**Kick-off: restaurant waiter robot**

Restaurants short of staff ask our dealers for a robot that brings dishes to the table and also draws guests in. We will build one in the shape of a waitress who holds two trays and follows a magnetic strip. Dealers sell it under their own names and service it with hand tools. Plan for 600 a year.

**Work**
- Carry 10 kg of dishes, 5 kg on each tray: two 180 mm plates side by side on one, a 180 mm bowl on the other.
- Offer them between 650 and 1,100 mm above the floor.
- Let a seated guest on either side send it on.
- Travel at 0.8 m/s on the straight, and at 0.6 m/s or more round bends of 500 mm radius.
- Run 8 hours on a charge and recharge overnight, within 8 hours. The electrical system is 24 V, with 50 W of rated drive power.

**Size**
- 1,560 mm tall, and at most 800 mm long and 600 mm wide over everything.
- 40 kg without dishes, so that two people can lift it.

**Floor**
- Indoors, on level tiles that are sometimes wet.
- The strip is 30 mm wide and 1.2 mm thick, with 125 kHz tags beside the tables. The laden robot must start from rest against the strip's edge.

**Safety**
- Stay upright, laden, when tilted by 10 degrees.
- Stop within 0.5 m from full speed if the power fails or someone presses stop.
- Notice people, chairs and table edges in its way. Any laser must be class 1 to IEC 60825-1.

**Service**
- Battery and electronics must come within reach without taking off head, arms or trays.

**Money**
- Works cost of at most 2,500 dollars, and at most 90,000 dollars for all tooling.

# The design

### Ten kilos held out in front

I expect about 44 kg empty, so 54 kg laden. Starting at 0.8 m/s² takes 54 × 0.8 = 43 N, and 2% rolling resistance adds 11 N: 54 N in all. The dishes sit about 270 mm ahead of the body's middle, so the base has to hold a tall figure that leans on its toes. Everything below follows from that, and from the tooling limit.

| Choice | Taken | Rejected, and why |
|---|---|---|
| Base | Drive wheels in the middle, four casters | Drive wheels at the rear: in a 500 mm bend the tray's corner swings about 90 mm further out |
| Casters | Two pairs, set wide | One in front and one behind, in the middle: they run on the strip, and only the drive wheels' springs resist sideways tilt |
| Tray support | Steel arms on a mast | Trays on the shell: 98 N × 0.28 m = 27 N m into 3 mm plastic at the waist |
| Shell | Vacuum-formed halves | Injection moulding: moulds for a skirt a metre tall would swallow the tooling budget. Hand laminate: 10 shells × 600 = 6,000 lay-ups a year |

### Upright inside a skirt

The casters stand as far out as they can swivel inside the skirt. When trailing they touch the floor 177 mm ahead of the axle and 163 mm behind it. The battery's middle lies 116 mm behind the axle, against the dishes. I estimate the laden centre of mass at 463 mm high and 45 mm ahead, so it tips forward at atan(132 / 463) = 16 degrees. Sideways it is atan(122 / 463) = 15 degrees, or atan(107 / 463) = 13 with the casters swivelled inward, and the drive wheels' springs can tilt the body by up to 2 degrees of that.

### Keeping the drive wheels on the floor

Six wheels never all touch a real floor, so each drive unit hangs on a trailing arm, pivoted 90 mm ahead of its wheel. The wheel can rise 3 mm and drop 6 mm between rubber stops.

A spring of 2 mm wire gives 1.7 N/mm. Squeezed by 27.5 mm it presses with 47 N, 170 mm from the pivot: 47 × 170 / 90 = 89 N at the wheel. The unit's own weight brings that to about 115 N, so the two wheels carry about half of the empty robot. A stiffer spring would take this load from the casters, which hold the robot upright.

| Pull at the floor | Needed | Available |
|---|---|---|
| Start, laden | 54 N | Motors 50 N rated, 100 N peak (2 × 3 N m / 0.06 m) |
| Start against the strip's edge | 213 × 0.32 + 11 = 79 N | Grip 86 N on wet tiles at 0.3 |

The grip counts the trailing arm's help: two thirds of the pull comes back as wheel load. The 213 N is my estimate for the front casters.

A 120 mm wheel at 150 rpm runs at 0.94 m/s. In the tightest bend the outer wheel runs 1.4 times as fast as the robot, which limits the robot to 0.67 m/s.

The dished wheel reaches back over its two 6201 bearings, and its middle plane lies between theirs. The gearhead feels only torque, through a jaw coupling rated 5 N m against the 3 N m peak. The right unit is the left one turned over, so both use the same pieces.

### Arms that carry, shells that cover

Each arm holds 5 kg about 330 mm ahead of the shoulder, or 16 N m. I allow 25 N m with trays and arm. The 20 × 20 × 2 arm tube then sees 25,000 / 725 = 34 MPa. A solid stub runs from it through the torso to a block on the mast, where one M8 holds it. To stop the 20 mm stub from rocking, the screw must clamp with 25,000 / 10 = 2.5 kN, or about 4 with all dishes on one side; an M8 of class 8.8 gives about 17.

The upper tray is screwed to posts on the hands. Two steel brackets, clamped under it, hang the lower tray. The left bracket locates the lower tray, and the right one has wide holes to take up differences in width. The lower tray sits 6 mm further forward, so that its rear rim clears the skirt when the arms sink under load.

### Pieces and how they are made

| Pieces | Material | Process and what it asks |
|---|---|---|
| Skirt, torso, head, arms | ABS, 3 mm wall | Vacuum-formed and trimmed; 2.5 degrees of draft, split into halves |
| Trays | ABS, 4 mm sheet | Vacuum-formed; sloping walls |
| Hatch and its seat, visor seat, waist pads | ABS | Injection moulded; small tools |
| Visor; belly window | Acrylic | Moulded; laser-cut |
| Ribs, lugs, head former; neck collar | ABS | Laser-cut from sheet; turned |
| Deck | Mild steel S235, 6 mm | Laser-cut, tapped in a jig |
| Hoops, feet, spine, mast, shoulder block, arm steel, pivot tubes | S235 | Bent, sawn, cut, milled or turned, then welded and coated |
| Tray brackets, swing arms, yokes, most small brackets | S235 | Laser and brake |
| Strip sensor brackets | Aluminium 5052-H32 | Laser and brake; does not bend the field |
| Board panel | Galvanised DX51D | Laser and brake |
| Wheel hubs, bearing housings | Aluminium 6061-T6 | Turned |
| Axles, pivot pins | Steel C45 | Turned |
| Spacers, caster posts | 11SMnPb30 | Turned |
| Springs; tyres, stops; battery pad | Spring steel; rubber; foam | Coiled; moulded or cut; cut |
| Boards | FR4 | Etched and placed |

Bought parts: gearmotors with encoders, casters, couplings, the 25.6 V 40 Ah battery, sensors, buttons, touch panels, speaker and brake resistors.

### Seeing, being touched, stopping

All obstacle sensors are class 1 time-of-flight units. One looks out through two holes near the hem. Two more sit under the upper tray's front edge and look 20 degrees down, at chairs and table tops. Another tells whether the lower tray is laden. Nothing looks backward, so the robot runs its loop forward only.

A touch panel on the outside of each tray bracket, 916 mm up, sends it on. The emergency stop sits between the shoulder blades: a red latching mushroom head, 40 mm across, on a yellow plate, with direct-opening contacts, as ISO 13850 asks. A plain button with a 17 mm head would not do: a hand from behind has to find it at a glance and hit it flat.

If it is pressed, or the power fails, relays close each motor through a 10 ohm resistor screwed to the deck. That brakes with 41 to 46 N at 0.8 m/s, depending on the motor's winding. At 41 N, resistors alone would need 54 × 0.8 / 51 = 0.85 m; with 11 N of rolling and 6 N of gear drag I estimate 0.42 m, and 0.49 m if the gears gave no drag. Resistors of 6.8 ohm would brake with 60 N and stop it in 0.33 m, but leave less than 10 N on the rear casters; 12 ohm could take 0.55 m. The controller must hold the robot to 0.8 m/s: from the 0.94 m/s that the motors allow, it would need 0.52 m.

### Leads

Cables rise through two grommets in the deck to a board panel on the mast, which faces a hatch in the back. Each arm's lead ends in an M8 socket at the wrist. The exposed lead beyond it unplugs and can be changed from outside.

### Assembly, and changing the battery

Chassis and drive units come first, then the frame on two dowels, then wiring and a bench test. The body is lowered over the mast; arms, trays and head follow. The battery slides in from behind against the frame's feet, and the rear skirt closes the robot. To reach the battery, open the hatch, pull two plugs, undo two screws inside and, with the robot on blocks, two from below, and draw the rear skirt off.

### Check against the brief

| Target | Verdict |
|---|---|
| 10 kg, 5 on each tray | Met: 34 MPa in the arm tube, and below 60 with all dishes over one arm; S235 yields at 235 |
| Crockery | Met: flat floors about 361 × 245 and 313 × 207 mm; two 180 mm plates, set askew, have 12 mm to spare, and the bowl 27 |
| Dish height | Met: rims at 785 and 985 mm, between the 650 and 1,100 asked |
| Sent on from either side | Met: a touch panel on each side, 916 mm up, within a seated adult's reach |
| Speed | Met: 0.8 m/s straight, held below the motors' 0.94 m/s for the sake of the stop; 0.67 m/s in the bend, where 0.6 is asked |
| 24 V, 50 W, 8 h | 24 V and 50 W met; hours to be tested, on paper 1,024 Wh / (100 + 15 W) = 8.9 h, with drives 50% efficient |
| Recharge | Met with an 8 A charger: 40 Ah / 8 A = 5 h of the 8 allowed |
| Height and plan | Met: 1,560 mm; about 683 × 498 mm, within 800 × 600, before the contact strips |
| 40 kg | Missed: about 44 kg, of which battery and deck are 17. An aluminium deck would save 5 kg, but take 50 N × 177 / 340 = 26 N off the rear casters, which cannot spare it in a power-off stop. Question to the buyer: will 44 kg do, 22 for each of two people, plus what strips and skid add? |
| Strip and tags | To be tested: two strip sensors ride 25 mm and the tag reader 26 mm above the floor; their ranges have to be checked against strip and tags |
| Start at the strip's edge | To be tested; estimate 7 N to spare when wet |
| 10 degree tilt | To be tested; estimate 11 sideways, with the casters swivelled inward and after the springs' share |
| Stop in 0.5 m | To be tested; estimate 0.42 m, also on wet tiles, where the tyres hold 0.3 × 229 / 1.2 = 57 N and the stop asks at most 46 + 6 = 52 N |
| Obstacles | To be tested; laser class met, as all laser sensors are bought as class 1 |
| Service access | Met: with the hatch open, the rear skirt comes off on four screws and bares battery and boards, while head, arms and trays stay; the eye board is behind the taped visor |
| Works cost, tooling | Not costed; formed shells, shared drive pieces and laser-cut brackets serve it, but both sums have to be worked out against 2,500 and 90,000 dollars before release |

Weak spots:
- There is no bumper. A touch shows only as lost wheel speed. Contact strips on the hem and both trays' front rims must trip the stop relays; the 800 mm limit leaves them 117 mm to give, less than the stop takes, so their push on a person has to be worked out and tested.
- Front casters blocked dead at full speed would pitch the robot onto its hem, so the hem sensor must see such an edge first. A skid ahead of the casters must meet what it misses; reach and floor clearance have to be worked out and tested.
- In a laden power-off stop I expect only about 20 N left on the rear casters, and less on carpet. They carry 88 N at rest; the stop takes 63 × 463 / 340 = 86 N, and the drive wheels, which it lifts by 35 N, give back 35 × 177 / 340 = 18 N. Before release these loads have to be weighed and the stop tried; if the casters lift, weight must move rearward.

The model that follows has neither strips nor skid yet. Both hold up its release; the weight waits only for the buyer's answer.

design.py (build123d, millimetres) builds the pieces and their assembly, and ends with product, the parts list, where each made piece names the folder of its shop programs. Its other words: bodies: what moves as one, the first standing still; joins: how the copies of a body hold; joints: a tree, each at 0 in the pose drawn; stops: copies that meet at the end of a range; rolls: how it runs on the floor; springs: their two ends; cables: drawn only; order: each copy with the way it comes from, and how far; show: about six seconds of the product at work; along: threaded on before the wire is fixed; in_place: wound, tied or threaded where it sits; carries: the load of its use; yearly: how many are made in a year; spec: the ratings, loads, sizes and flows of such a product; drives: what moves each axis; tools: tool points with their payload. Part 1 of 4:

FILE: design.py
"""Restaurant waiter robot: a formed shell on two sprung drive wheels and four castors, which follows a magnetic strip and carries two trays.
x forward, y to the robot's left, z up; the origin lies on the floor under the middle of the drive axle."""

import functools
import math
from bisect import bisect
from itertools import accumulate

from build123d import *


# ---------------------------------------------------------------- Shell
WALL = 3
BOND = 0.15  # glue line between shells
TRIM = BOND / 2  # each half ends so far short of the seam
DRAFT, MOULD_DRAFT = 2.5, 0.6
LEAN = 7  # the body's seam leans back from hem to neck
SEAM_X = 86  # where that seam meets the floor
HEM_Z = 20
# height, back, front, half width, fullness of the back, of the front's flank, of its crown, half width of the flat chest
FIGURE = [
    (-70, -262, 266, 245, 3.5, 1.85, 2, 0),
    (120, -260, 266, 246, 3.35, 1.85, 2, 0),
    (300, -246, 255, 243, 3, 1.85, 2, 0),
    (450, -224, 234, 226, 2.7, 1.9, 2, 0),
    (600, -196, 200, 195, 2.5, 2, 2, 0),
    (750, -152, 153, 152, 2.35, 2.1, 2, 0),
    (860, -110, 100, 116, 2.25, 2.2, 2, 0),
    (945, -81, 70, 93, 2.1, 2.3, 2, 0),
    (1010, -84, 66, 97, 2.2, 2.1, 1.9, 18),
    (1085, -114, 68, 118, 2.4, 1.8, 1.6, 44),
    (1175, -147, 68, 131, 2.6, 1.7, 1.4, 62),
    (1235, -149, 31, 133, 2.8, 2, 1.6, 50),
    (1262, -142, 3, 102, 2.7, 2, 1.9, 25),
    (1287, -127, -26, 53, 2.5, 2, 2, 0),
    (1302, -103, -45, 29, 2, 2, 2, 0),
]
# From here on, places on a shell are (along the seam, across)
NECKLINE, NECKLINE_R, NECKLINE_TOP = 882, 50, 996  # the apron's U under the speaker
BELT_TOP, BELT_SIDE = 1032, 1000
TORSO_FOOT = {1: 872, -1: 954}  # how far the torso reaches down into the skirt, front and rear
HATCH = [(796, 66, 48), (872, 88, 120), (944, 58, 46)]  # corners of one side, with their radii
HATCH_SCREW, INSERT_HOLE = (856, 70), 5
SEAT_LAP, SEAT_T, WINDOW_FOOT, WINDOW_HEAD = 9, 4, (52, 34), (66, 38)  # half width and corner radius of the seat's window
GRILLE_AT, GRILLE_D, GRILLE_RINGS = 918, 3, [(8, 6), (15, 10), (22, 14)]  # radius, holes
BUTTON_AT, BELLY_SENSOR_AT, STOP_AT = 856, 813, 1234
BUTTON_D, BUTTON_L, BEZEL, BELLY_WINDOW_D, FITTING_PLAY = 19, 32, (22, 2), 24, 0.2
STOP_D, STOP_HEAD, STOP_PLATE = 22, (40, 12, 14), (60, 1.5)  # the head's width, its underside over the plate, its height; the plate's width and thickness
SOCKET_AT, SOCKET_D = 166, 16
HEM_SENSOR_Z, HEM_LENS_PITCH, HEM_LENS_HOLE = 150, 20, 11
LUG_ANGLE, LUG_R, LUG_SCREW_R, LUG_SPAN, LUG_INSERT_HOLE = {1: 52, -1: 113}, {1: 204, -1: 212}, {1: 218, -1: 227}, 9, 6
RIB_Z, RIB_W, RIB_T, RIB_TONGUE, RIB_BOND = (130, 918), 20, 8, 3, 0.1
EAR_SCREW, EAR_ROOT, EAR_R = (906, 48), 850, 8
PEGS, PEG, PEG_HOLE, PEG_SLOT = (160, 400, 640), (6, 16), 6.1, (11, 6.4)
# A raised pad on each side of the waist: forward, height and radius of its corners
WAIST_PAD, WAIST_PAD_T = [(-43, 1076, 14), (12, 1043, 60), (58, 1040, 4), (40, 1005, 25), (-15, 1003, 45), (-40, 1036, 30)], 2

NECK_X, NECK_D, NECK_Z = -76, 76, 1310
COLLAR_BELOW, COLLAR_ABOVE, NECK_SCREW_Z, DRIVER_HOLE = 16, 18, 1318, 22
# height, back, front, half width, fullness of the face
HEAD = [
    (1324, -102, -50, 26, 2),
    (1334, -117, -28, 40, 1.9),
    (1352, -136, -13, 57, 1.8),
    (1390, -164, -2, 76, 1.8),
    (1430, -181, 8, 89, 1.85),
    (1470, -186, 14, 92, 1.9),
    (1505, -178, 9, 85, 2),
    (1532, -157, -8, 67, 2),
    (1550, -125, -34, 42, 2),
    (1558, -97, -57, 19, 2),
    (1560, -80, -72, 4, 2),
]
VISOR = [(1362, 0, 34), (1408, 60, 100), (1492, 96, 27), (1468, 0, 120)]  # from chin to brow, with radii
VISOR_RECESS = 3
VISOR_T, VISOR_LAP, VISOR_SEAT_Z = 2, 6, 28
EYE_Z, EYE_Y, EYE_RING, EYE_BOARD, EYE_SPACER, EYE_HOLE_Y = 1443, 28, 10.5, (100, 36), 45, 45
FORMER_T, FORMER_W = 6, 12

# ---------------------------------------------------------------- Arms and trays
SHOULDER_Z, SHOULDER_Y, SHOULDER_FACE_Y = 1201, 180, 135
ARM_LEAN, ARM_TOE = 18, 7  # the upper arm leans forward; the forearm turns in
BARREL_AHEAD, ARM_EDGE = 3, 4
# down from the shoulder's middle, half depth, rise outward, rise inward, fullness
UPPER_ARM = [(-43, 4, 5, 18, 4), (-41, 13, 15, 32, 4), (-34, 26, 28, 45, 4), (-21, 37, 38, 54, 4), (0, 43, 42, 58, 4), (22, 43, 41, 54, 3.6), (38, 42, 40, 44, 2.8), (56, 40, 39, 37, 2.3), (125, 34, 35, 33, 2.1), (195, 31, 32, 31, 2.1)]
# forward of the shoulder, height, slant of the section, half depth, rise outward, rise inward, fullness
FOREARM = [
    (77, 979, 18, 31, 31, 31, 2.1), (82, 961, 35, 34, 31, 31, 2.1), (97, 946, 54, 34, 31, 31, 2.1), (116, 941, 72, 30, 31, 31, 2.1), (140, 941, 90, 27, 30, 30, 2.1),
    (205, 940, 90, 21, 25, 28, 2.3), (255, 940, 90, 18, 22, 37, 2.5), (320, 941, 90, 17, 27, 45, 2.5), (356, 942, 90, 16, 24, 39, 2.5), (376, 944, 90, 12, 16, 25, 2.2), (386, 945, 90, 6, 7, 12, 2),
]
ARM_TUBE, ARM_TUBE_WALL, ARM_TUBE_R, ARM_TUBE_Z, ARM_TUBE_TOP, ARM_TUBE_END = 20, 2, 60, 940, 18, 338
POSTS, POST_D, POST_HOLE = (258, 326), 14, 22
STUB_END_Y, STUB_SCREW_Y, STUB_SCREW_HOLE, STUB_HOLE = 2, 13, 11, 31
SHOULDER_HOLE, SHOULDER_HOLE_BELOW = 50, 5  # under the arm's barrel; it leaves the stub 7 of play, and the leads their way
ARM_FLANGE_D, ARM_FLANGE_T, LEAD_HOLE, LEAD_BELOW = 54, 3, 14, 24
WRIST_AT, WRIST_PLUG = (228, 932), (10, 14)  # where the leads leave the inside of the wrist; their plug
WRIST_HOLLOW = 0.25  # of the skin under the socket's nut
WRIST_D, WRIST_NOSE, WRIST_TAIL, WRIST_NUT, WRIST_SEAL, WRIST_SEAT = 8, 7, 12, (10, 2.5), (11, 1.5), 5.8  # M8 panel connector, IEC 61076-2-104

TRAY_FRONT, TRAY_SHEET, TRAY_T, TRAY_DEPTH, TRAY_RIM, TRAY_CORNER = 412, 4, 3.85, 18, 10, 22  # the sheet thins in forming
LOWER_TRAY_AHEAD = 6  # of the upper one, so that its rear rim stays clear of the skirt when the laden arms sink
UPPER_TRAY, LOWER_TRAY = (304, 420, 985), (266, 372, 785)  # length, width, height of the rim
BRACKET_T, BRACKET_R, BRACKET_Y = 3, 4, 180
LEG_X, LEG_Z, LEG_W = 239, 920, 64  # a point on the leg's middle line, and its width
LEG_TOP, LEG_FOOT, FLARE_R = (172, 285), (228, 342), 12
TOP_FLANGE_Y, TOE_ABOVE, TOE_R = 118, 2.5, 6
TOE_SCREWS, FLOATING_HOLE = (240, 285, 330), 9
LIP_X, LIP_Y, LIP_H = (296, 352), 166, 17
TRAY_SENSOR, TRAY_SENSOR_PITCH = (16, 38, 12), 20
TIP_X, TIP_L, TIP_DIP = 357, 23, 20  # the finger's tip aims its sensor down at table tops and chair backs
TOUCH_PANEL, TOUCH_Z, TOUCH_GLASS_T, TOUCH_SCREWS, TOUCH_LEAD = (46, 76, 32), 916, 2, (24, -28), -12
TOUCH_SOCKET = (8, 12)  # M8 sensor connector
TRAY_SENSOR_LENS, TRAY_SENSOR_SOCKET = (0.6, 14, 6), (3, 7, 4)
TRAY_LEAD_D, LEAD_CLIP_AT, LEAD_CLIP_W, LEAD_CLIP_T, LEAD_CLIP_REACH = 3, (330, 124), 8, 2.5, 9

# ---------------------------------------------------------------- Base, all of it
DECK_Z, DECK_T, DECK_NOTCH = 110, 6, 96
DECK = [(234, 114, 14), (108, 218, 20), (-104, 218, 20), (-200, 152, 16), (-230, 40, 30)]  # corners of one side, with their radii
WHEEL_D, WHEEL_W, TRACK, TYRE_T = 120, 36, 400, 8
HUB_CAVITY, HUB_WEB, HUB_BOSS = 92, 5, (30, 14)
GEARHEAD, GEARHEAD_L, GEARHEAD_OFFSET, GEARHEAD_PCD, PILOT_D = 80, 51, 15, 94, 34  # 4GN gearhead with the motor's flange
GEARHEAD_Y, MOTOR_D, MOTOR_L, SHAFT_D, SHAFT_L = 134, 60, 78, 10, 32
COUPLING_D, COUPLING_L, COUPLING_Y, COUPLING_HUB_L, JAW_BORE, JAW_L, JAW_ANGLE = 25, 30, 151, 10, 15, 9, 50
SHAFT_KEY = (1.5, 18, 17)  # height over the shaft, length, middle
BEARING_BORE, BEARING_D, BEARING_W, BEARING_Y, SPACER_L = 12, 32, 10, 183, 5  # 6201
HOUSING_D, HOUSING_BORE, HOUSING_FLANGE, HOUSING_PCD, HOUSING_LIP = 42, 28, (64, 7.5), 54, 3.5
INNER_SPACER, OUTER_SPACER, BREAK = (17, BEARING_BORE + 0.1), (BEARING_D - 0.2, HOUSING_BORE), 0.5
CIRCLIP_GROOVE = (33.7, 1.3)  # DIN 472 32
AXLE_Y, AXLE_COLLAR, AXLE_FLAT, KEY = 167, (16, 2), 4, (4, 12)  # key DIN 6885
SWING_T, SWING_R, SWING_BUMP, SWING_DROOP, PIVOT_X, PIVOT_Y = 5, 5, 2, 4.1, 90, 152
PIVOT_TUBE, BUSH, PIN_D, PIN_HEAD = (20, 76), (14, 16, 19, 2), 10, (15, 3)
YOKE_T, YOKE_W, YOKE_PLAY, YOKE_SCREW_PITCH = 4, 36, 0.4, 32
SPRING_X, SPRING_Y, TAB_W = -80, 168, 34
SPRING_D, SPRING_WIRE, SPRING_COILS, SPRING_FREE = 24, 2, 9, 75  # the drive wheels carry half of the empty robot, to grip; the rest steadies the castors
PAD, SLEEVE_D, GUIDE = (20, 7.5, 3), 18, (8, 70)
CASTER_AT = [(194, 106), (-146, 149)]  # the left ones; their wheels swivel 4 inside the skirt and run clear of the guide strip
CASTER_H, CASTER_WHEEL, CASTER_TRAIL, CASTER_AXLE, CASTER_SHEET = 70, (50, 20), 17, 6, 2
CASTER_STEM, CASTER_HEX, CASTER_RACE, KINGPIN = (10, 15), (22, 4), (38, 4), (10, 18)
CASTER_POST_D, CASTER_POST_THREAD = 36, 18
RESISTOR_AT, RESISTOR, RESISTOR_FOOT, RESISTOR_PITCH, RESISTOR_TAGS = (156, 54), (16, 50, 16), (30, 2.5), (21.4, 39.7), 70  # aluminium-housed, 50 W
STRIP_SENSOR, STRIP_SENSOR_X, SENSOR_Z, STRIP_SCREW_X, STRIP_SCREW_Y = (24, 150, 20), 78, 25, 112, 18
READER, READER_AT, READER_PITCH, READER_SPACER = (60, 60, 14), (-170, 0), 36, 70
HEM_SENSOR, HEM_LENS_X, HEM_SENSOR_SCREWS = (36, 20, 36), 264, (190, 206)  # level, and so close behind its holes that they pass its whole field
BELLY_SENSOR_D, BELLY_SENSOR_L, BELLY_SENSOR_X, BELLY_SENSOR_Z, BELLY_SHELF_Z, BELLY_BRACKET_W = 18, 34, 102, 825, 800, 30
BELLY_SENSOR_DIP = 10  # aimed into the lower tray
GROMMET_AT, GROMMET_HOLE, CLIP_Z = (75, 44), 25, 366
LANES = [(3.2, 3.2), (-3.2, 3.2), (-3.2, -3.2), (3.2, -3.2), (-7.5, 1.2), (-7.5, -1.2)]  # of the leads in a clip
BATTERY, TERMINAL_AT, STRAP_W, STRAP_SCREW, BATTERY_PAD, BATTERY_PAD_R = (168, 260, 210), (50, 95), 40, (10, 157), (40, 200, 10), 3
TERMINAL, TERMINAL_THREAD, TONGUE, TERMINAL_FUSE = (18, 8), 12, (14, 2), (22, 44, 18)  # M6 terminals
PAD_SQUEEZE, STOP_W, STOP_H, STOP_SCREW = 3, 60, 20, (14, 18)
THIN, THIN_R, SPEAKER_SHEET = 2, 2, 3  # small brackets
HOOP, HOOP_WALL, HOOP_X, HOOP_Y, HOOP_Z, HOOP_R = 25, 1.5, (104, 0), 100, 370, 75
FOOT, FOOT_PITCH, DOWEL, DOWEL_PLAY = (64, 38, 6), 46, (8, 16), 0.4
MAST, MAST_WALL, SPINE_X = 30, 2, -78
BLOCK_W, BLOCK_T, BLOCK_STEP, BLOCK_SEAT, BLOCK_LEAD = 72, 18, 5, ARM_TUBE + 0.1, 1
BLOCK_THREAD, BLOCK_DRILL = 10.5, 14.5  # blind M8, closed toward the mast's weld
PANEL_T, PANEL_Z, PANEL_W, PANEL_FLANGE, PANEL_BOLTS = 1.5, (556, 878), 120, 10, (566, 868)
RIVET_NUT_D, RIVET_NUT_L, RIVET_NUT_HEAD = 7, 12, (10, 1)  # M5
BOARD_T, BOARD_CORNER, BOARD_EDGE, STANDOFF, STANDOFF_HOLE = 1.6, 2, 4, 8, 4.2
CONTROLLER, CONTROLLER_Z, DRIVER, DRIVER_AT = (180, 110), 740, (56, 66), (28.5, 611)
# Middles of the controller's sockets, and of a driver's. The two top rows face the hatch: they take the battery's plug and every lead of the shell.
PLUGS = {
    "left arm": (80, 30), "eyes": (80, 10), "stop": (80, -9), "right arm": (80, -30), "main switch": (62, 22), "battery": (62, 0), "charger": (62, -22),
    "belly": (14, 46), "speaker": (30, 46), "front strip": (-72, -46), "left driver": (-50, -46), "right driver": (-21, -46), "rear strip": (14, -46), "reader": (28, -46), "hem": (42, -46),
}
DRIVER_PLUGS, EYE_PLUG = {"controller": (0, 27), "motor": (0, -27), "brake": (13, -7)}, (0, -11)
FUSE_AT, FUSE_D = (34, 848), 12
SPEAKER_X, SPEAKER_Z, SPEAKER, SPEAKER_PITCH, SPEAKER_HOLE, SPEAKER_BOLTS = 50, 923, 53, 42, 44, (846, 868)

CLEAR = {3: 3.4, 4: 4.5, 5: 5.5, 6: 6.6, 8: 9, 10: 11}
SINK = {3: 6.8, 4: 9}  # for ISO 10642 heads
PITCH = {3: 0.5, 4: 0.7, 5: 0.8, 6: 1, 8: 1.25, 10: 1.5}
SIDES = (1, -1)
UP, DOWN = (0, 0, 1), (0, 0, -1)
ON = (Align.CENTER, Align.CENTER, Align.MIN)
UNDER = (Align.CENTER, Align.CENTER, Align.MAX)


def sin(degrees):
    return math.sin(math.radians(degrees))


def cos(degrees):
    return math.cos(math.radians(degrees))


def tan(degrees):
    return math.tan(math.radians(degrees))


def polar(r, degrees):
    return (r * cos(degrees), r * sin(degrees))


def seam_x(z):
    return SEAM_X - z * tan(LEAN)


def toward(point, way):
    """A place at point with its z along way."""
    return Plane(point, z_dir=way).location


def corners(a, b):
    return [(i * a / 2, j * b / 2) for i in SIDES for j in SIDES]


# ---------------------------------------------------------------- Sizes that follow
DECK_TOP = DECK_Z + DECK_T
AXLE_Z = WHEEL_D / 2
TAB_Z = AXLE_Z + SWING_T / 2  # the spring's seat straddles the axle's level, so one arm serves both sides
SET_SCREW_Y = COUPLING_Y + COUPLING_L - COUPLING_HUB_L / 2
SHOULDER_X = seam_x(SHOULDER_Z)
MAST_X = SHOULDER_X + (MAST - ARM_TUBE) / 2
MAST_FACE = MAST / 2 + RIVET_NUT_HEAD[1]
HOOP_H, SPINE_Z = HOOP_Z - DECK_TOP - FOOT[2], HOOP_Z + HOOP / 2
BLOCK_Z = SHOULDER_Z - ARM_TUBE / 2 - BLOCK_T
MAST_L, SPINE_L = BLOCK_Z - SPINE_Z - MAST, HOOP_X[0] + HOOP / 2 - SPINE_X
STUB_L = SHOULDER_Y - ARM_TUBE / 2 / cos(ARM_TOE) - STUB_END_Y
HOUSING_Y = GEARHEAD_Y + SWING_T
OUTER_BEARING_Y = BEARING_Y + BEARING_W + SPACER_L
CIRCLIP_Y = OUTER_BEARING_Y + BEARING_W
HUB_Y = CIRCLIP_Y + SPACER_L
AXLE_END_Y = HUB_Y + HUB_BOSS[1] - 1
KEY_Y = HUB_Y + 0.2 + KEY[1] / 2
YOKE_GAP = PIVOT_TUBE[1] + 2 * (BUSH[3] + YOKE_PLAY)
SPRING_FITTED = DECK_Z - TAB_Z
SLEEVE_L = round(SPRING_FITTED - (PIVOT_X - SPRING_X + SLEEVE_D / 2) * sin(SWING_BUMP), 1)
DROOP_PAD_Z = DECK_Z - GUIDE[1] + 1.6  # on its washer
BATTERY_X = HOOP_X[1] - FOOT[0] / 2 - BATTERY[0] / 2
BATTERY_REAR = BATTERY_X - BATTERY[0] / 2
UPPER_FLOOR, LOWER_FLOOR = UPPER_TRAY[2] - TRAY_DEPTH, LOWER_TRAY[2] - TRAY_DEPTH
BRACKET_TOP = UPPER_FLOOR - TRAY_T
POST_L = BRACKET_TOP - BRACKET_T - ARM_TUBE_Z - ARM_TUBE / 2
ELBOW_AT = (SHOULDER_Z - ARM_TUBE_Z) * tan(ARM_LEAN)
STRAP_Z = DECK_TOP + BATTERY[2] + BATTERY_PAD[2] - PAD_SQUEEZE
POST_PLACES = [(SHOULDER_X + u * cos(ARM_TOE), SHOULDER_Y - u * sin(ARM_TOE)) for u in POSTS]
GEARHEAD_HOLES = [(GEARHEAD_OFFSET + GEARHEAD_PCD / 2 * cos(a), GEARHEAD_PCD / 2 * sin(a)) for a in range(45, 360, 90)]
HOUSING_HOLES = [(HOUSING_PCD / 2 * cos(a), HOUSING_PCD / 2 * sin(a)) for a in range(0, 360, 90)]
CONTROLLER_HOLES = [*corners(*(v - 2 * BOARD_EDGE for v in CONTROLLER)), *((0, s * (CONTROLLER[1] / 2 - BOARD_EDGE)) for s in SIDES)]
EYE_HOLES = [(s * EYE_HOLE_Y, 0) for s in SIDES]
DRIVER_HOLES = corners(*(v - 2 * BOARD_EDGE for v in DRIVER))
STANDOFFS = [(-y, x + CONTROLLER_Z) for x, y in CONTROLLER_HOLES] + [(x - s * DRIVER_AT[0], y + DRIVER_AT[1]) for s in SIDES for x, y in DRIVER_HOLES]
FEET = [(x, s * HOOP_Y) for x in HOOP_X for s in SIDES]
FOOT_HOLES, DOWELS = [(x + s * FOOT_PITCH / 2, y) for x, y in FEET for s in SIDES], [FEET[0], FEET[-1]]
YOKE_HOLES = [(PIVOT_X, s * PIVOT_Y + k * YOKE_SCREW_PITCH / 2) for s in SIDES for k in SIDES]
CASTER_PLACES = [(x, s * y) for x, y in CASTER_AT for s in SIDES]
CASTER_POST_L, FORK_TOP = DECK_Z - CASTER_H, -CASTER_HEX[1] - CASTER_RACE[1]
RESISTOR_PLACES = [(RESISTOR_AT[0], s * RESISTOR_AT[1]) for s in SIDES]
RESISTOR_FEET = [(s * RESISTOR_PITCH[0] / 2, s * RESISTOR_PITCH[1] / 2) for s in SIDES]
RESISTOR_HOLES = [(x + u, y + v) for x, y in RESISTOR_PLACES for u, v in RESISTOR_FEET]
LUG_HOLES = [polar(LUG_SCREW_R[side], s * LUG_ANGLE[side]) for side in SIDES for s in SIDES]
STOP_HOLES = [(BATTERY_REAR - STOP_SCREW[0], s * STOP_SCREW[1]) for s in SIDES]
STRIP_HOLES = [(s * STRIP_SCREW_X, k * STRIP_SCREW_Y) for s in SIDES for k in SIDES]
READER_HOLES = [(READER_AT[0] + s * READER_PITCH / 2, READER_AT[1]) for s in SIDES]
STRAP_HOLES = corners(2 * STRAP_SCREW[0], 2 * STRAP_SCREW[1])
BLOCK_HOLES = [(SHOULDER_X - MAST_X, s * STUB_SCREW_Y) for s in SIDES]
GUIDE_HOLES = [(SPRING_X, s * SPRING_Y) for s in SIDES]
GROMMETS = [(GROMMET_AT[0], s * GROMMET_AT[1]) for s in SIDES]
RIVET_NUTS = [(s, z) for s, heights in zip(SIDES, (SPEAKER_BOLTS, PANEL_BOLTS)) for z in heights]  # in the mast's front (1) and rear (-1)

# A formed half lies on its seam, with x along the seam and z the way it leaves its tool; 1 is the front, -1 the rear.
BODY = {s: Plane((SEAM_X, 0, 0), x_dir=(-sin(LEAN), 0, cos(LEAN)), z_dir=(s * cos(LEAN), 0, s * sin(LEAN))) for s in SIDES}
SKULL = {s: Plane((NECK_X, 0, 0), x_dir=UP, z_dir=(s, 0, 0)) for s in SIDES}
PANEL = Plane((MAST_X - MAST_FACE, 0, 0), x_dir=(0, -1, 0), z_dir=(-1, 0, 0))
SHOULDER_FACE = Plane((0, SHOULDER_Z, 0), x_dir=(cos(ARM_TOE), 0, -sin(ARM_TOE)), z_dir=(sin(ARM_TOE), 0, cos(ARM_TOE))).offset(SHOULDER_Y - SHOULDER_FACE_Y)
LEAD_AT = (LEAD_BELOW * sin(LEAN), -LEAD_BELOW * cos(LEAN))
TOUCH = Plane((LEG_X + (LEG_Z - TOUCH_Z) * tan(ARM_LEAN), BRACKET_Y, TOUCH_Z), x_dir=(-cos(ARM_LEAN), 0, -sin(ARM_LEAN)), z_dir=(0, 1, 0))
TIP = Plane((TIP_X, TOP_FLANGE_Y + TRAY_SENSOR[1] / 2, BRACKET_TOP), x_dir=(cos(TIP_DIP), 0, -sin(TIP_DIP)), z_dir=(sin(TIP_DIP), 0, cos(TIP_DIP)))
HEM_SENSOR_FACE = Plane((HEM_LENS_X - HEM_SENSOR[0], 0, HEM_SENSOR_Z), x_dir=UP, z_dir=(1, 0, 0))
BELLY_SENSOR_FACE = Plane((BELLY_SENSOR_X, 0, BELLY_SENSOR_Z), x_dir=(0, 1, 0), z_dir=(cos(BELLY_SENSOR_DIP), 0, -sin(BELLY_SENSOR_DIP)))
FLANK = {s: Plane((0, 0, 0), x_dir=UP, z_dir=(0, s, 0)) for s in SIDES}


def arm_plane(side, way):
    """The seam of the left (1) or right (-1) arm, with z outward (way 1) or inward (-1)."""
    return Plane((SHOULDER_X, side * SHOULDER_Y, 0), x_dir=(cos(ARM_TOE), -side * sin(ARM_TOE), 0), z_dir=(way * sin(ARM_TOE), way * side * cos(ARM_TOE), 0))


def seen_from(half, plane):
    """A plane of the robot in the coordinates of a formed half."""
    return Plane(half.location.inverse() * plane.location)


# ---------------------------------------------------------------- Sculpted bodies
def eased(rows, count):
    """Rows at even steps, on curves that pass through the given ones and never overshoot them."""
    steps = [math.hypot(b[0] - a[0], max(abs(v - u) for u, v in zip(a[1:4], b[1:4]))) for a, b in zip(rows, rows[1:])]
    rates = [[(v - u) / h for u, v in zip(a, b)] for a, b, h in zip(rows, rows[1:], steps)]
    slopes = [rates[0], *([2 * p * q / (p + q) if p * q > 0 else 0 for p, q in zip(a, b)] for a, b in zip(rates, rates[1:])), rates[-1]]
    run, out = [0, *accumulate(steps)], []
    for i in range(count):
        s = run[-1] * i / (count - 1)
        k = min(bisect(run, s), len(steps)) - 1
        t, h = (s - run[k]) / steps[k], steps[k]
        out.append([(1 + 2 * t) * (1 - t) ** 2 * a + t * (1 - t) ** 2 * h * p + t * t * (3 - 2 * t) * b + t * t * (t - 1) * h * q for a, b, p, q in zip(rows[k], rows[k + 1], slopes[k], slopes[k + 1])])
    return out


def arch(a, b, rise, flank=2, crown=2, flat=0, count=10, more_draft=0):
    """Points of half a section from a over its crown to b, with draft. 2 is an ellipse, more is fuller."""
    half, high = (a - b).length / 2, rise.length
    lean = min((tan(DRAFT) + more_draft) * high, 0.35 * half)
    fine = [(flat + (half - flat - lean * (r := sin(k / 2) ** (2 / flank))) * abs(cos(k / 2)) ** (2 / crown), high * r) for k in range(181)] + [(-0.001, high)]
    run, quarter = [0, *accumulate(math.dist(p, q) for p, q in zip(fine, fine[1:]))], []
    for k in range(count):
        i = bisect(run, s := run[-1] * k / count) - 1
        quarter.append([u + (v - u) * (s - run[i]) / (run[i + 1] - run[i]) for u, v in zip(fine[i], fine[i + 1])])
    return [(a + b) / 2 + (a - b) * (y / half / 2) + rise * (h / high) for y, h in [*quarter, (0, high), *((-y, h) for y, h in quarter[::-1])]]


def lofted(arches, inset, past):
    """The solid under a row of arches, inset from them all round; it reaches past the seam by past."""
    wires, last = [], len(arches) - 1
    for i, row in enumerate(arches):
        before, after, points = arches[max(i - 1, 0)], arches[min(i + 1, last)], []
        for j, p in enumerate(row):
            across = row[j + 1] - row[j - 1] if 0 < j < len(row) - 1 else Vector(DOWN if j else UP)
            points.append(p - (after[j] - before[j]).cross(across).normalized() * inset)
        rise = row[len(row) // 2] - (row[0] + row[-1]) / 2
        if i in (0, last):  # both ends are flat
            square = rise.cross(row[0] - row[-1]).normalized()
            end = row[0] + square * (-inset if i else inset)
            points = [p - (b - a) * ((p - end).dot(square) / (b - a).dot(square)) for p, a, b in zip(points, before, after)]
        below = rise * (-past / rise.Z)
        wires.append(Wire([Edge.make_spline([points[0] + below, *points[1:-1], points[-1] + below], parameters=list(range(len(points))))]))
    skin = Shell.make_loft(wires).face()
    *rims, start, end = skin.edges().sort_by(lambda e: (e @ 0.5).Z)
    chords = [Edge.make_line(e @ 0, e @ 1) for e in (start, end)]
    return Solid(Shell([skin, *(Face(Wire(edges)) for edges in (rims + chords, [start, chords[0]], [end, chords[1]]))]))


@functools.cache
def figure(side, z0, z1, inset, past=0):
    """The front or rear half of the body between two heights."""
    rows, arches = eased(FIGURE, 97), []
    for k in [*range(0, 44, 4), *range(44, 52, 2), *range(52, len(rows))]:
        (z, back, front, w, full_back, flank, crown, flat), below, above = rows[k], rows[max(k - 1, 0)], rows[min(k + 1, len(rows) - 1)]
        if z0 <= z <= z1:
            overhang = max(0, side * (above[3] - below[3]) / (above[0] - below[0])) * tan(LEAN)  # the pull isn't level
            high, shape = (front - seam_x(z), (flank, crown, flat)) if side > 0 else (seam_x(z) - back, (full_back,))
            rise = Vector(-side * high * sin(LEAN), 0, high * cos(LEAN))
            arches.append(arch(Vector(z / cos(LEAN), -w), Vector(z / cos(LEAN), w), rise, *shape, count=12, more_draft=overhang))
    return lofted(arches, inset, past)


def skirt_body(side, depth, past=0):
    """The skirt lies over the torso; depth counts from its outside."""
    return figure(side, FIGURE[0][0], 1080, depth - WALL - BOND, past)


def hatch_body(depth, past=0):
    return figure(-1, 700, 1000, depth - WALL - BOND, past)


def torso_body(side, depth, past=0):
    return figure(side, 830, NECK_Z, depth, past)


@functools.cache
def head_body(side, depth, past=0):
    arches = [arch(Vector(z, -w), Vector(z, w), Vector(0, 0, front - NECK_X if side > 0 else NECK_X - back), 2, face if side > 0 else 2) for z, back, front, w, face in eased(HEAD, 36)]
    return lofted(arches, depth, past)


@functools.cache
def arm_body(way, depth, past=0):
    """The outer (1) or inner (-1) half of an arm: x forward, y up."""
    upper = [(BARREL_AHEAD + s * sin(ARM_LEAN), SHOULDER_Z - s * cos(ARM_LEAN), ARM_LEAN, *rest) for s, *rest in UPPER_ARM]
    rows = [(u - half * cos(slant), z - half * sin(slant), u + half * cos(slant), z + half * sin(slant), *rest) for u, z, slant, half, *rest in upper + FOREARM]
    arches, count = [], 80
    for k, (u0, z0, u1, z1, out, inward, full) in enumerate(eased(rows, count)):
        a, b = Vector(u0, z0), Vector(u1, z1)
        rise = Vector(UP) + (b - a).cross(Vector(UP)).normalized() * tan(DRAFT) * (1 - 2 * k / count)  # gives both ends their draft
        arches.append(arch(a, b, rise * (out if way > 0 else inward), min(full, 2.5 if way > 0 else 3.2), count=8))
    return lofted(arches, depth, past)


def spot(body, x, y=0):
    """The place on a formed half over x, y, with z square to its surface."""
    point, normal = max(body.find_intersection_points(Axis((x, y, 0), UP)), key=lambda hit: hit[0].Z)
    return toward(point, normal if normal.Z > 0 else -normal)


def rim_points(body, xs):
    """Points on the +y edge of a half's seam."""
    edge = max(body.edges(), key=lambda e: (abs((e @ 0.5).Z) < 0.01) * (e @ 0.5).Y)
    return [edge.intersect(Plane.YZ.offset(x))[0].center() for x in xs]


def rounded(points):
    """A face through corners (x, y) or (x, y, radius)."""
    clockwise = sum(p[0] * q[1] - p[1] * q[0] for p, q in zip(points, points[1:] + points[:1])) < 0
    face = Face(Wire.make_polygon([p[:2] for p in points[:: -1 if clockwise else 1]]))
    for p in points:
        if len(p) > 2:
            face = face.fillet_2d(p[2], [face.vertices().sort_by_distance((*p[:2], 0))[0]])
    return face


def symmetric(points):
    """Corners of one side, and their mirror images in y."""
    return points + [(p[0], -p[1], *p[2:]) for p in points[::-1] if p[1]]


def grown(face, amount):
    return Face(face.outer_wire().offset_2d(amount)) if amount else face


def drafted(outline, window=None):
    """All that lies over an outline and round a window, with a mould's draft; this also gives a lid its gap."""
    high = 170
    with BuildPart() as prism:
        for face, way, mode in ((outline, -1, Mode.ADD), (window, 1, Mode.SUBTRACT))[: 2 if window else 1]:
            rim, middle = face.outer_wire(), face.center()
            top = rim.scale(1 + way * high * tan(MOULD_DRAFT) / rim.distance_to(middle), about=middle)
            add(Solid.make_loft([rim, Pos(0, 0, high) * top], ruled=True), mode=mode)
    return prism.part


def folded(line, t, r):
    """The section of a bent strip that lies to the left of line, with the inside radius r."""
    ways = [(Vector(b) - Vector(a)).normalized() for a, b in zip(line, line[1:])]
    near, far = [], []
    for p, a, b in zip(line, [ways[0], *ways], [*ways, ways[-1]]):
        q = Vector(p) + Vector(UP).cross(a + b) * (t / (1 + a.dot(b)))
        turn = round(a.cross(b).Z, 6)
        near.append((*p, *([r + t * (turn > 0)] if turn else [])))
        far.append((q.X, q.Y, *([r + t * (turn < 0)] if turn else [])))
    return rounded(near + far[::-1])


def bore(places, d, depth=20):
    """Drills for holes that go through a wall at these places."""
    return [place * Solid.make_cylinder(d / 2, depth, Plane.XY.offset(-depth / 2)) for place in places]


# ---------------------------------------------------------------- Skirt
def neckline():
    return rounded(symmetric([(NECKLINE - 34, 0, NECKLINE_R), (NECKLINE_TOP + 28, 128), (1100, 128)]))


def belt_edge():
    return rounded(symmetric([(BELT_TOP + 8, 0, 160), (BELT_SIDE, 128), (1100, 128)]))


def hatch_outline(amount=0):
    return grown(rounded(symmetric(HATCH)), amount)


def hatch_window():
    """The way through the hatch seat. It narrows to leave a wide land round each insert, and widens over the seam's screws."""
    return rounded(symmetric([(HATCH[0][0] + SEAT_LAP, *WINDOW_FOOT), (HATCH[-1][0] - SEAT_LAP, *WINDOW_HEAD)]))


def lens_holes():
    return [BODY[1].location.inverse() * toward((FIGURE[1][2], 0, HEM_SENSOR_Z + s * HEM_LENS_PITCH / 2), (1, 0, 0)) for s in SIDES]


def switch_hole():
    return spot(skirt_body(1, 0), BUTTON_AT)


def belly_hole():
    return spot(skirt_body(1, 0), BELLY_SENSOR_AT)


def socket_hole():
    return spot(skirt_body(-1, 0), SOCKET_AT)


def hatch_holes():
    return [spot(hatch_body(0), HATCH_SCREW[0], s * HATCH_SCREW[1]) for s in SIDES]


def make_skirt_front():
    with BuildPart() as skirt:
        add(skirt_body(1, 0, -TRIM))
        add(skirt_body(1, WALL, 1), mode=Mode.SUBTRACT)
        split(bisect_by=seen_from(BODY[1], Plane.XY.offset(HEM_Z)))
        extrude(neckline(), amount=200, both=True, mode=Mode.SUBTRACT)
        add(bore([switch_hole()], BUTTON_D + FITTING_PLAY) + bore([belly_hole()], BELLY_WINDOW_D) + bore(lens_holes(), HEM_LENS_HOLE), mode=Mode.SUBTRACT)
    return skirt.part


def make_belly_window():
    """Smoked acrylic that passes infrared, flush in the skirt."""
    with BuildPart() as window:
        Cylinder((BELLY_WINDOW_D - FITTING_PLAY) / 2, WALL, align=ON)
    return window.part


def make_skirt_rear():
    with BuildPart() as skirt:
        add(skirt_body(-1, 0, -TRIM))
        add(skirt_body(-1, WALL, 1), mode=Mode.SUBTRACT)
        split(bisect_by=seen_from(BODY[-1], Plane.XY.offset(HEM_Z)))
        extrude(belt_edge(), amount=200, both=True, mode=Mode.SUBTRACT)
        extrude(hatch_outline(), amount=200, both=True, mode=Mode.SUBTRACT)
        add(bore([socket_hole()], SOCKET_D + FITTING_PLAY), mode=Mode.SUBTRACT)
    return skirt.part


def make_hatch():
    with BuildPart() as hatch:
        add(drafted(hatch_outline()))
        add(hatch_body(0), mode=Mode.INTERSECT)
        add(hatch_body(WALL, 1), mode=Mode.SUBTRACT)
        add(bore(hatch_holes(), CLEAR[4]), mode=Mode.SUBTRACT)
    return hatch.part


def make_hatch_seat():
    with BuildPart() as seat:
        add(drafted(hatch_outline(SEAT_LAP), hatch_window()))
        add(hatch_body(WALL + BOND), mode=Mode.INTERSECT)
        add(hatch_body(WALL + BOND + SEAT_T, 1), mode=Mode.SUBTRACT)
        add(bore(hatch_holes(), INSERT_HOLE, 24), mode=Mode.SUBTRACT)
    return seat.part


def lug(side):
    """Bonded inside the skirt in a jig; it lies on the deck and is screwed from below. The right one is the left one turned over."""
    room, rays = BODY[side].location * skirt_body(side, WALL + 0.1), [polar(1, LUG_ANGLE[side] + k * LUG_SPAN) for k in (-1, 0, 1)]
    hits = [room.find_intersection_points(Axis((0, 0, DECK_TOP + RIB_T), ray)) for ray in rays]
    edge = [Vector(ray) * max(p.dot(Vector(ray)) for p, _ in found) for ray, found in zip(rays, hits)]
    with BuildPart() as part:
        with BuildSketch() as outline:
            with BuildLine():
                ThreePointArc(*edge)
                Polyline(edge[2], Vector(rays[2]) * LUG_R[side], Vector(rays[0]) * LUG_R[side], edge[0])
            make_face()
            fillet(outline.vertices().sort_by_distance((0, 0))[:2], RIB_T)
            with Locations(polar(LUG_SCREW_R[side], LUG_ANGLE[side])):
                Circle(LUG_INSERT_HOLE / 2, mode=Mode.SUBTRACT)
        extrude(amount=RIB_T)
    return part.part


def make_front_lug():
    return lug(1)


def make_rear_lug():
    return lug(-1)


def rib_edge(room, side, xs):
    """Points on the wall of a room where the front (1) or rear (-1) half's rib is bonded to it."""
    faces = (1, RIB_T - RIB_TONGUE) if side > 0 else (RIB_TONGUE, RIB_TONGUE + RIB_T)
    return [Vector(x, min(max(p.Y for p, _ in room.find_intersection_points(Axis((x, 0, z), (0, 1, 0)))) for z in faces) - RIB_BOND) for x in xs]


@functools.cache
def peg_places():
    return [(p.X, p.Y - RIB_W / 2) for p in rib_edge(skirt_body(1, WALL), 1, PEGS)]


def between(a, b, steps):
    return [a + (b - a) * k / steps for k in range(steps + 1)]


def rib_outline(side):
    """A strip along the skirt's seam, with an ear behind the hatch. The front one steps in where the torso reaches down."""
    room, step, (bottom, top) = skirt_body(side, WALL), TORSO_FOOT[1] - 1, RIB_Z
    lower = rib_edge(room, side, between(bottom, step, 24))
    upper = rib_edge(torso_body(1, WALL) if side > 0 else room, side, between(step, top, 4))
    inner = [p - Vector(0, RIB_W) for p in rib_edge(room, side, between(bottom, EAR_ROOT, 8))]
    under, tip = 2 * EAR_SCREW[0] - top, EAR_SCREW[1] - (top - EAR_SCREW[0])
    with BuildSketch() as outline:
        with BuildLine():
            for line in (lower, upper, inner):
                for k in range(0, len(line) - 1, 2):
                    ThreePointArc(*line[k : k + 3])
            Line(lower[0], inner[0])
            if side > 0:
                Line(lower[-1], upper[0])
            FilletPolyline(upper[-1], (top, tip), (under, tip), (under, PANEL_W / 2 + EAR_R), inner[-1], radius=EAR_R)
        make_face()
    return outline.sketch


def make_seam_rib():
    """Bonded in the front skirt. It stands out past the seam as a tongue, and its pegs keep the rear skirt flush."""
    with BuildPart() as rib:
        extrude(rib_outline(1), amount=RIB_T, dir=UP)
        with Locations(peg_places()):
            Hole(PEG_HOLE / 2)
        with Locations(EAR_SCREW):
            Hole(LUG_INSERT_HOLE / 2)
    return rib.part


def make_rear_rib():
    """Bonded in the rear skirt, which draws off level: the slots let the pegs of the leaning seam go."""
    with BuildPart() as rib:
        extrude(rib_outline(-1), amount=RIB_T, dir=UP)
        with BuildSketch():
            with Locations(peg_places()):
                SlotOverall(*PEG_SLOT)
            with Locations(EAR_SCREW):
                Circle(CLEAR[5] / 2)
        extrude(amount=RIB_T, mode=Mode.SUBTRACT)
    return rib.part


# ---------------------------------------------------------------- Torso and head
def neck(half, z0, z1, depth):
    return Solid.make_cylinder(NECK_D / 2 - depth, z1 - z0, seen_from(half, Plane((NECK_X, 0, z0))))


def shoulder_holes():
    return [toward((SHOULDER_Z / cos(LEAN) - SHOULDER_HOLE_BELOW, s * (FIGURE[10][3] + 2), 0), (0, s, 0)) for s in SIDES]


def grille():
    return [(GRILLE_AT, 0)] + [(GRILLE_AT + r * cos(360 * k / n), r * sin(360 * k / n)) for r, n in GRILLE_RINGS for k in range(n)]


def stop_hole():
    return spot(torso_body(-1, 0), STOP_AT)


def torso_half(side):
    with BuildPart() as torso:
        add(neck(BODY[side], NECK_Z - 35, NECK_Z, 0))
        split(bisect_by=Plane.XY.offset(TRIM))
        add(torso_body(side, 0, -TRIM))
        add(torso_body(side, WALL, 1), mode=Mode.SUBTRACT)
        add(neck(BODY[side], NECK_Z - 40, NECK_Z + 1, WALL), mode=Mode.SUBTRACT)
        split(bisect_by=Plane.YZ.offset(TORSO_FOOT[side]))
        add(bore(shoulder_holes(), SHOULDER_HOLE, 40), mode=Mode.SUBTRACT)
    return torso.part


def make_torso_front():
    with BuildPart() as torso:
        add(torso_half(1))
        with BuildSketch():
            with Locations(grille()):
                Circle(GRILLE_D / 2)
        extrude(amount=200, mode=Mode.SUBTRACT)
    return torso.part


def make_torso_rear():
    with BuildPart() as torso:
        add(torso_half(-1))
        add(bore([stop_hole()], STOP_D + 2 * FITTING_PLAY), mode=Mode.SUBTRACT)
    return torso.part


def flank(side, above):
    """The torso's front, grown by above, seen from the left (1) or right (-1)."""
    return seen_from(FLANK[side], BODY[1]).location * torso_body(1, -above)


def waist_pad_prism(side):
    return drafted(rounded([(z, side * x, r) for x, z, r in WAIST_PAD]))


def make_left_waist_pad():
    with BuildPart() as pad:  # moulded apart from the torso, whose tool it would lock
        add(waist_pad_prism(1))
        add(flank(1, BOND + WAIST_PAD_T), mode=Mode.INTERSECT)
        add(flank(1, BOND), mode=Mode.SUBTRACT)
    return pad.part


def make_right_waist_pad():
    return mirror(make_left_waist_pad(), Plane.XZ)


COLLAR_D, COLLAR_L, COLLAR_EDGE, COLLAR_PILOT = NECK_D - 2 * (WALL + BOND), COLLAR_BELOW + COLLAR_ABOVE, 1, (2.3, 12)
COLLAR_WAYS = [(SHOULDER_X - NECK_X, s * STUB_SCREW_Y, COLLAR_L) for s in SIDES]
COLLAR_PILOTS = [toward((s * COLLAR_D / 2, 0, NECK_SCREW_Z - NECK_Z + COLLAR_BELOW), (s, 0, 0)) for s in SIDES]


def make_neck_collar():
    """Ties the torso's halves and carries the head; the arms' screws and the eyes' lead go through it."""
    with BuildPart() as collar:
        Cylinder(COLLAR_D / 2, COLLAR_L, align=ON)
        chamfer(collar.edges().filter_by(GeomType.CIRCLE), COLLAR_EDGE)
        with Locations(COLLAR_WAYS):
            Hole(DRIVER_HOLE / 2)
        with Locations(COLLAR_PILOTS):
            Hole(COLLAR_PILOT[0] / 2, COLLAR_PILOT[1])
    return collar.part


def visor_outline(amount=0):
    return grown(rounded(symmetric(VISOR)), amount)

def neck_screw_hole():
    return Pos(NECK_SCREW_Z, 0, NECK_D / 2)


def head_half(side):
    with BuildPart() as head:
        add(neck(SKULL[side], NECK_Z + BOND, NECK_Z + 40, 0))
        split(bisect_by=Plane.XY.offset(TRIM))
        add(head_body(side, 0, -TRIM))
        add(head_body(side, WALL, 1), mode=Mode.SUBTRACT)
        add(neck(SKULL[side], NECK_Z - 1, NECK_Z + 45, WALL), mode=Mode.SUBTRACT)
        add(bore([neck_screw_hole()], CLEAR[3]), mode=Mode.SUBTRACT)
    return head.part


def make_head_front():
    with BuildPart() as head:
        add(head_half(1))
        extrude(visor_outline(), amount=200, both=True, mode=Mode.SUBTRACT)
    return head.part


def make_head_rear():
    return head_half(-1)


def make_visor():
    with BuildPart() as visor:
        add(drafted(visor_outline()))
        add(head_body(1, VISOR_RECESS), mode=Mode.INTERSECT)
        add(head_body(1, VISOR_RECESS + VISOR_T, 1), mode=Mode.SUBTRACT)
    return visor.part


VISOR_LEDGE = VISOR_RECESS + VISOR_T + BOND


def visor_seat_face():
    """The inside of the face, with a rebate that sinks the visor under the brow."""
    return head_body(1, VISOR_LEDGE, 1) + (head_body(1, WALL + BOND, 1) & drafted(visor_outline(VISOR_LAP + VISOR_T), visor_outline(BOND)))


def make_visor_seat():
    with BuildPart() as seat:
        add(drafted(visor_outline(VISOR_LAP), visor_outline(-VISOR_LAP)))
        add(visor_seat_face(), mode=Mode.INTERSECT)
        add(head_body(1, VISOR_LEDGE + VISOR_T, 1), mode=Mode.SUBTRACT)
        split(bisect_by=Plane.XY.offset(VISOR_SEAT_Z))
    return seat.part


def make_head_former():
    """A bridge across the head's seam that carries the eye board."""
    edge = rim_points(head_body(1, WALL + 0.3), [EYE_Z + k * FORMER_W for k in range(-3, 4)])
    with BuildPart() as former:
        with BuildSketch():
            with BuildLine():
                for k in range(0, 6, 2):
                    ThreePointArc(*edge[k : k + 3])
                Polyline(edge[-1], edge[-1] - Vector(0, FORMER_W), (EYE_Z + FORMER_W, EYE_HOLE_Y + FORMER_W), (EYE_Z + FORMER_W, 0), (EYE_Z - FORMER_W, 0), (EYE_Z - FORMER_W, EYE_HOLE_Y + FORMER_W / 2), edge[0] - Vector(0, FORMER_W), edge[0])
            make_face()
            mirror(about=Plane.XZ)
            with Locations([(EYE_Z, s * EYE_HOLE_Y) for s in SIDES]):
                Circle(CLEAR[3] / 2, mode=Mode.SUBTRACT)
        extrude(amount=FORMER_T, dir=UP)
    return former.part


# ---------------------------------------------------------------- Arms
def palm_holes():
    return [Pos(u, BRACKET_TOP - 8) * Rot(-90, 0, 90) for u in POSTS]


def wrist_hole():
    return spot(arm_body(-1, 0), *WRIST_AT)


def arm_shape(way, depth, past=0):
    """Rounded at the fingertip; the inner half has a flat on the shoulder's barrel, which lies against the torso."""
    with BuildPart() as shape:
        add(arm_body(way, depth, past))
        fillet(shape.faces().sort_by(Axis.X)[-1].edges().sort_by(Axis.Z)[-1], ARM_EDGE - depth)
        if way < 0:
            add(Solid.make_cylinder(100, 40, SHOULDER_FACE.offset(-depth)), mode=Mode.SUBTRACT)
            fillet(shape.faces().filter_by(GeomType.PLANE).sort_by(Axis.Z)[-1].edges(), ARM_EDGE - depth)
    return shape.part


@functools.cache
def arm_half(way):
    with BuildPart() as arm:
        add(arm_shape(way, 0, -TRIM))
        add(arm_shape(way, WALL, 1), mode=Mode.SUBTRACT)
        add(bore(palm_holes(), POST_HOLE), mode=Mode.SUBTRACT)
        if way < 0:
            add(bore([SHOULDER_FACE.location], STUB_HOLE) + bore([SHOULDER_FACE.location * Pos(LEAD_AT)], LEAD_HOLE), mode=Mode.SUBTRACT)
            add(bore([wrist_hole()], WRIST_D + FITTING_PLAY), mode=Mode.SUBTRACT)
    return arm.part


def make_right_arm_outer():
    return arm_half(1)


def make_left_arm_inner():
    return arm_half(-1)


def make_left_arm_outer():
    return mirror(arm_half(1), Plane.XZ)


def make_right_arm_inner():
    return mirror(arm_half(-1), Plane.XZ)


def box_section(size, wall):
    with BuildSketch() as section:
        RectangleRounded(size, size, 1.5 * wall)
        RectangleRounded(size - 2 * wall, size - 2 * wall, 0.5 * wall, mode=Mode.SUBTRACT)
    return section.sketch


def post_seats():
    return [toward((u, ARM_TUBE_Z - SHOULDER_Z + ARM_TUBE / 2, 0), (0, 1, 0)) for u in POSTS]


def make_arm_tube():
    """The stiffener: x forward and y up from the shoulder."""
    top, drop = Vector(-sin(ARM_LEAN), cos(ARM_LEAN)) * ARM_TUBE_TOP, ARM_TUBE_Z - SHOULDER_Z
    with BuildPart() as tube:
        with BuildLine() as path:
            FilletPolyline(top, (ELBOW_AT, drop), (ARM_TUBE_END, drop), radius=ARM_TUBE_R)
        sweep(Plane(top, x_dir=UP, z_dir=-top) * box_section(ARM_TUBE, ARM_TUBE_WALL), path.line)
        add(bore(post_seats(), 4, 8), mode=Mode.SUBTRACT)
    return tube.part


def make_arm_stub():
    """From the shoulder block out to the arm tube, against which it is mitred. Its wide hole lets the trays set the hands' distance."""
    mitre = ARM_TUBE / 2 * tan(ARM_TOE)
    with BuildPart() as stub:
        with BuildSketch():
            Polygon((0, -ARM_TUBE / 2), (STUB_L - mitre, -ARM_TUBE / 2), (STUB_L + mitre, ARM_TUBE / 2), (0, ARM_TUBE / 2), align=None)
        extrude(amount=ARM_TUBE / 2, both=True)
        with Locations((STUB_SCREW_Y - STUB_END_Y, 0)):
            Hole(STUB_SCREW_HOLE / 2)
    return stub.part


def make_arm_flange():
    with BuildPart() as flange:
        with BuildSketch():
            Circle(ARM_FLANGE_D / 2)
            Rectangle(ARM_TUBE + 0.4, ARM_TUBE + 0.4, mode=Mode.SUBTRACT)
            SlotCenterPoint(Vector(LEAD_AT) * 1.2, LEAD_AT, LEAD_HOLE, mode=Mode.SUBTRACT)  # notch for the leads
        extrude(amount=ARM_FLANGE_T)
    return flange.part


def make_palm_post():
    """Drilled and tapped after welding, in a jig that holds the arm by its stub."""
    with BuildPart() as post:
        Cylinder(POST_D / 2, POST_L, align=ON)
        chamfer(post.edges().sort_by(Axis.Z)[-1], BREAK)
        Hole(4 / 2)
    return post.part


# ---------------------------------------------------------------- Trays
def tray_form(size, depth, plate, margin=0):
    """A tray's hollow, grown by depth, under a plate that thick; z = 0 is the tray's underside."""
    length, width, _ = size
    grow, top = depth * tan(22.5), TRAY_T + TRAY_DEPTH - depth
    with BuildPart() as form:
        with BuildSketch(Plane.XY.offset(top - TRAY_DEPTH)):
            RectangleRounded(length - 2 * (TRAY_RIM - grow), width - 2 * (TRAY_RIM - grow), TRAY_CORNER + grow)
        extrude(amount=TRAY_DEPTH + 1)
        chamfer(form.edges().group_by(Axis.Z)[0], TRAY_DEPTH)
        with BuildSketch(Plane.XY.offset(top)):
            add(tray_outline(size, margin))
        extrude(amount=plate)
        fillet(form.edges().group_by(Axis.Z)[0], 4 + depth)
        fillet(form.faces().filter_by(Plane.XY).filter_by_position(Axis.Z, top - 0.1, top + 0.1)[0].inner_wires()[0].edges(), 6 - depth)
    return form.part


def tray_centre(size):
    return TRAY_FRONT + (LOWER_TRAY_AHEAD if size == LOWER_TRAY else 0) - size[0] / 2


def tray_outline(size, margin=0):
    return rounded([(i * (size[0] / 2 + margin), j * (size[1] / 2 + margin), TRAY_CORNER + TRAY_RIM - 4) for i, j in ((1, 1), (-1, 1), (-1, -1), (1, -1))])


UPPER_TRAY_HOLES = [(x - tray_centre(UPPER_TRAY), s * y, TRAY_T) for s in SIDES for x, y in POST_PLACES]
LOWER_TRAY_PLACE, LOWER_WALL_Y = Pos(tray_centre(LOWER_TRAY), 0, LOWER_FLOOR - TRAY_T), LOWER_TRAY[1] / 2 - TRAY_RIM - TRAY_DEPTH
# Where the lower tray's wall meets a bracket's foot, with z outward
TOE_PLACES = {s: [toward((x, s * (LOWER_WALL_Y + TRAY_DEPTH / 2), LOWER_FLOOR + TRAY_DEPTH / 2), (0, s, -1)) for x in TOE_SCREWS] for s in SIDES}
LOWER_TRAY_HOLES = [LOWER_TRAY_PLACE.inverse() * place * Pos(0, 0, TRAY_T) for s in SIDES for place in TOE_PLACES[s]]


def make_upper_tray():
    with BuildPart() as tray:
        add(tray_form(UPPER_TRAY, TRAY_T, TRAY_T))
        add(tray_form(UPPER_TRAY, 0, 5, 5), mode=Mode.SUBTRACT)
        with Locations(UPPER_TRAY_HOLES):
            CounterSinkHole(CLEAR[4] / 2, SINK[4] / 2, TRAY_T, 90)
    return tray.part


def make_lower_tray():
    with BuildPart() as tray:
        add(tray_form(LOWER_TRAY, TRAY_T, TRAY_T))
        add(tray_form(LOWER_TRAY, 0, 5, 5), mode=Mode.SUBTRACT)
        add(bore(LOWER_TRAY_HOLES, CLEAR[3], 10), mode=Mode.SUBTRACT)
    return tray.part


def leg_edge(z, way):
    return (LEG_X + (LEG_Z - z) * tan(ARM_LEAN) + way * LEG_W / 2 / cos(ARM_LEAN), z, FLARE_R)


def tray_sensor_seat(side):
    """On top of the left (1) or right (-1) finger's tip, over its sensor."""
    return Plane((TIP.origin.X, side * TIP.origin.Y, TIP.origin.Z), x_dir=TIP.x_dir, z_dir=TIP.z_dir).location * Pos(TIP_L - TRAY_SENSOR[0] / 2, 0)


def tray_sensor_holes(side):
    return [tray_sensor_seat(side) * Pos(0, s * TRAY_SENSOR_PITCH / 2) for s in SIDES]


def lead_clip_seat(side):
    """Under the left (1) or right (-1) finger, behind its sensor."""
    return Pos(LEAD_CLIP_AT[0], side * LEAD_CLIP_AT[1], BRACKET_TOP - BRACKET_T) * FLIP


def tray_bracket(post_hole):
    """A slanted leg that flares at both ends. Its top flange lies between hand and upper tray; its foot runs down the lower tray's wall."""
    knee_z = LOWER_FLOOR + BRACKET_Y - LOWER_WALL_Y
    high, low, flat_z = BRACKET_TOP - 10, knee_z + 7, BRACKET_TOP - BRACKET_T
    side_view = [(LEG_TOP[0], BRACKET_TOP + 1), (LEG_TOP[0], high), leg_edge(high - 10, -1), leg_edge(low + 9, -1), (LEG_FOOT[0], low), (LEG_FOOT[0], LOWER_FLOOR - 1)]
    side_view += [(LEG_FOOT[1], LOWER_FLOOR - 1), (LEG_FOOT[1], low), leg_edge(low + 9, 1), leg_edge(high - 10, 1), (LEG_TOP[1], high), (LEG_TOP[1], BRACKET_TOP + 1)]
    with BuildPart() as bracket:
        extrude(Plane.YZ * folded([(LOWER_WALL_Y + TOE_ABOVE, LOWER_FLOOR + TOE_ABOVE), (BRACKET_Y, knee_z), (BRACKET_Y, BRACKET_TOP), (TOP_FLANGE_Y, BRACKET_TOP)], BRACKET_T, BRACKET_R), amount=TRAY_FRONT)
        extrude(Plane.XZ * rounded(side_view), amount=-BRACKET_Y - 1, mode=Mode.INTERSECT)
        fillet(bracket.edges().filter_by(Axis((0, 0, 0), (0, 1, -1))).group_by(Axis.Z)[0], TOE_R)
        with Locations((LEG_TOP[1], TOP_FLANGE_Y, flat_z)):  # a finger with a lip carries the obstacle sensor
            Box(LIP_X[0] - LEG_TOP[1], TRAY_SENSOR[1], BRACKET_T, align=Align.MIN)
        extrude(Plane.YZ.offset(LIP_X[0]) * folded([(LIP_Y, BRACKET_TOP - LIP_H), (LIP_Y, BRACKET_TOP), (TOP_FLANGE_Y, BRACKET_TOP)], BRACKET_T, BRACKET_R), amount=LIP_X[1] - LIP_X[0])
        tip = [(TIP_X + TIP_L * cos(TIP_DIP), BRACKET_TOP - TIP_L * sin(TIP_DIP)), (TIP_X, BRACKET_TOP), (LIP_X[1], BRACKET_TOP)]
        extrude(Plane.XZ.offset(-TOP_FLANGE_Y) * folded(tip, BRACKET_T, BRACKET_R), amount=TRAY_SENSOR[1], dir=(0, 1, 0))
        add(bore([Pos(x, y, flat_z) for x, y in POST_PLACES], post_hole) + bore([*TOE_PLACES[1], lead_clip_seat(1)], 3, 8), mode=Mode.SUBTRACT)
        add(bore([TOUCH.location * Pos(0, y) for y in TOUCH_SCREWS], CLEAR[4]) + bore([TOUCH.location * Pos(0, TOUCH_LEAD)], CLEAR[TOUCH_SOCKET[0]]), mode=Mode.SUBTRACT)
        with Locations(tray_sensor_holes(1)):
            CounterSinkHole(CLEAR[3] / 2, SINK[3] / 2, BRACKET_T, 90)
    return bracket.part


def make_left_bracket():
    """Its close holes locate the lower tray's frame on the left hand."""
    return tray_bracket(CLEAR[4])


def make_right_bracket():
    """Its wide holes take up the frame's width."""
    return mirror(tray_bracket(FLOATING_HOLE), Plane.XZ)
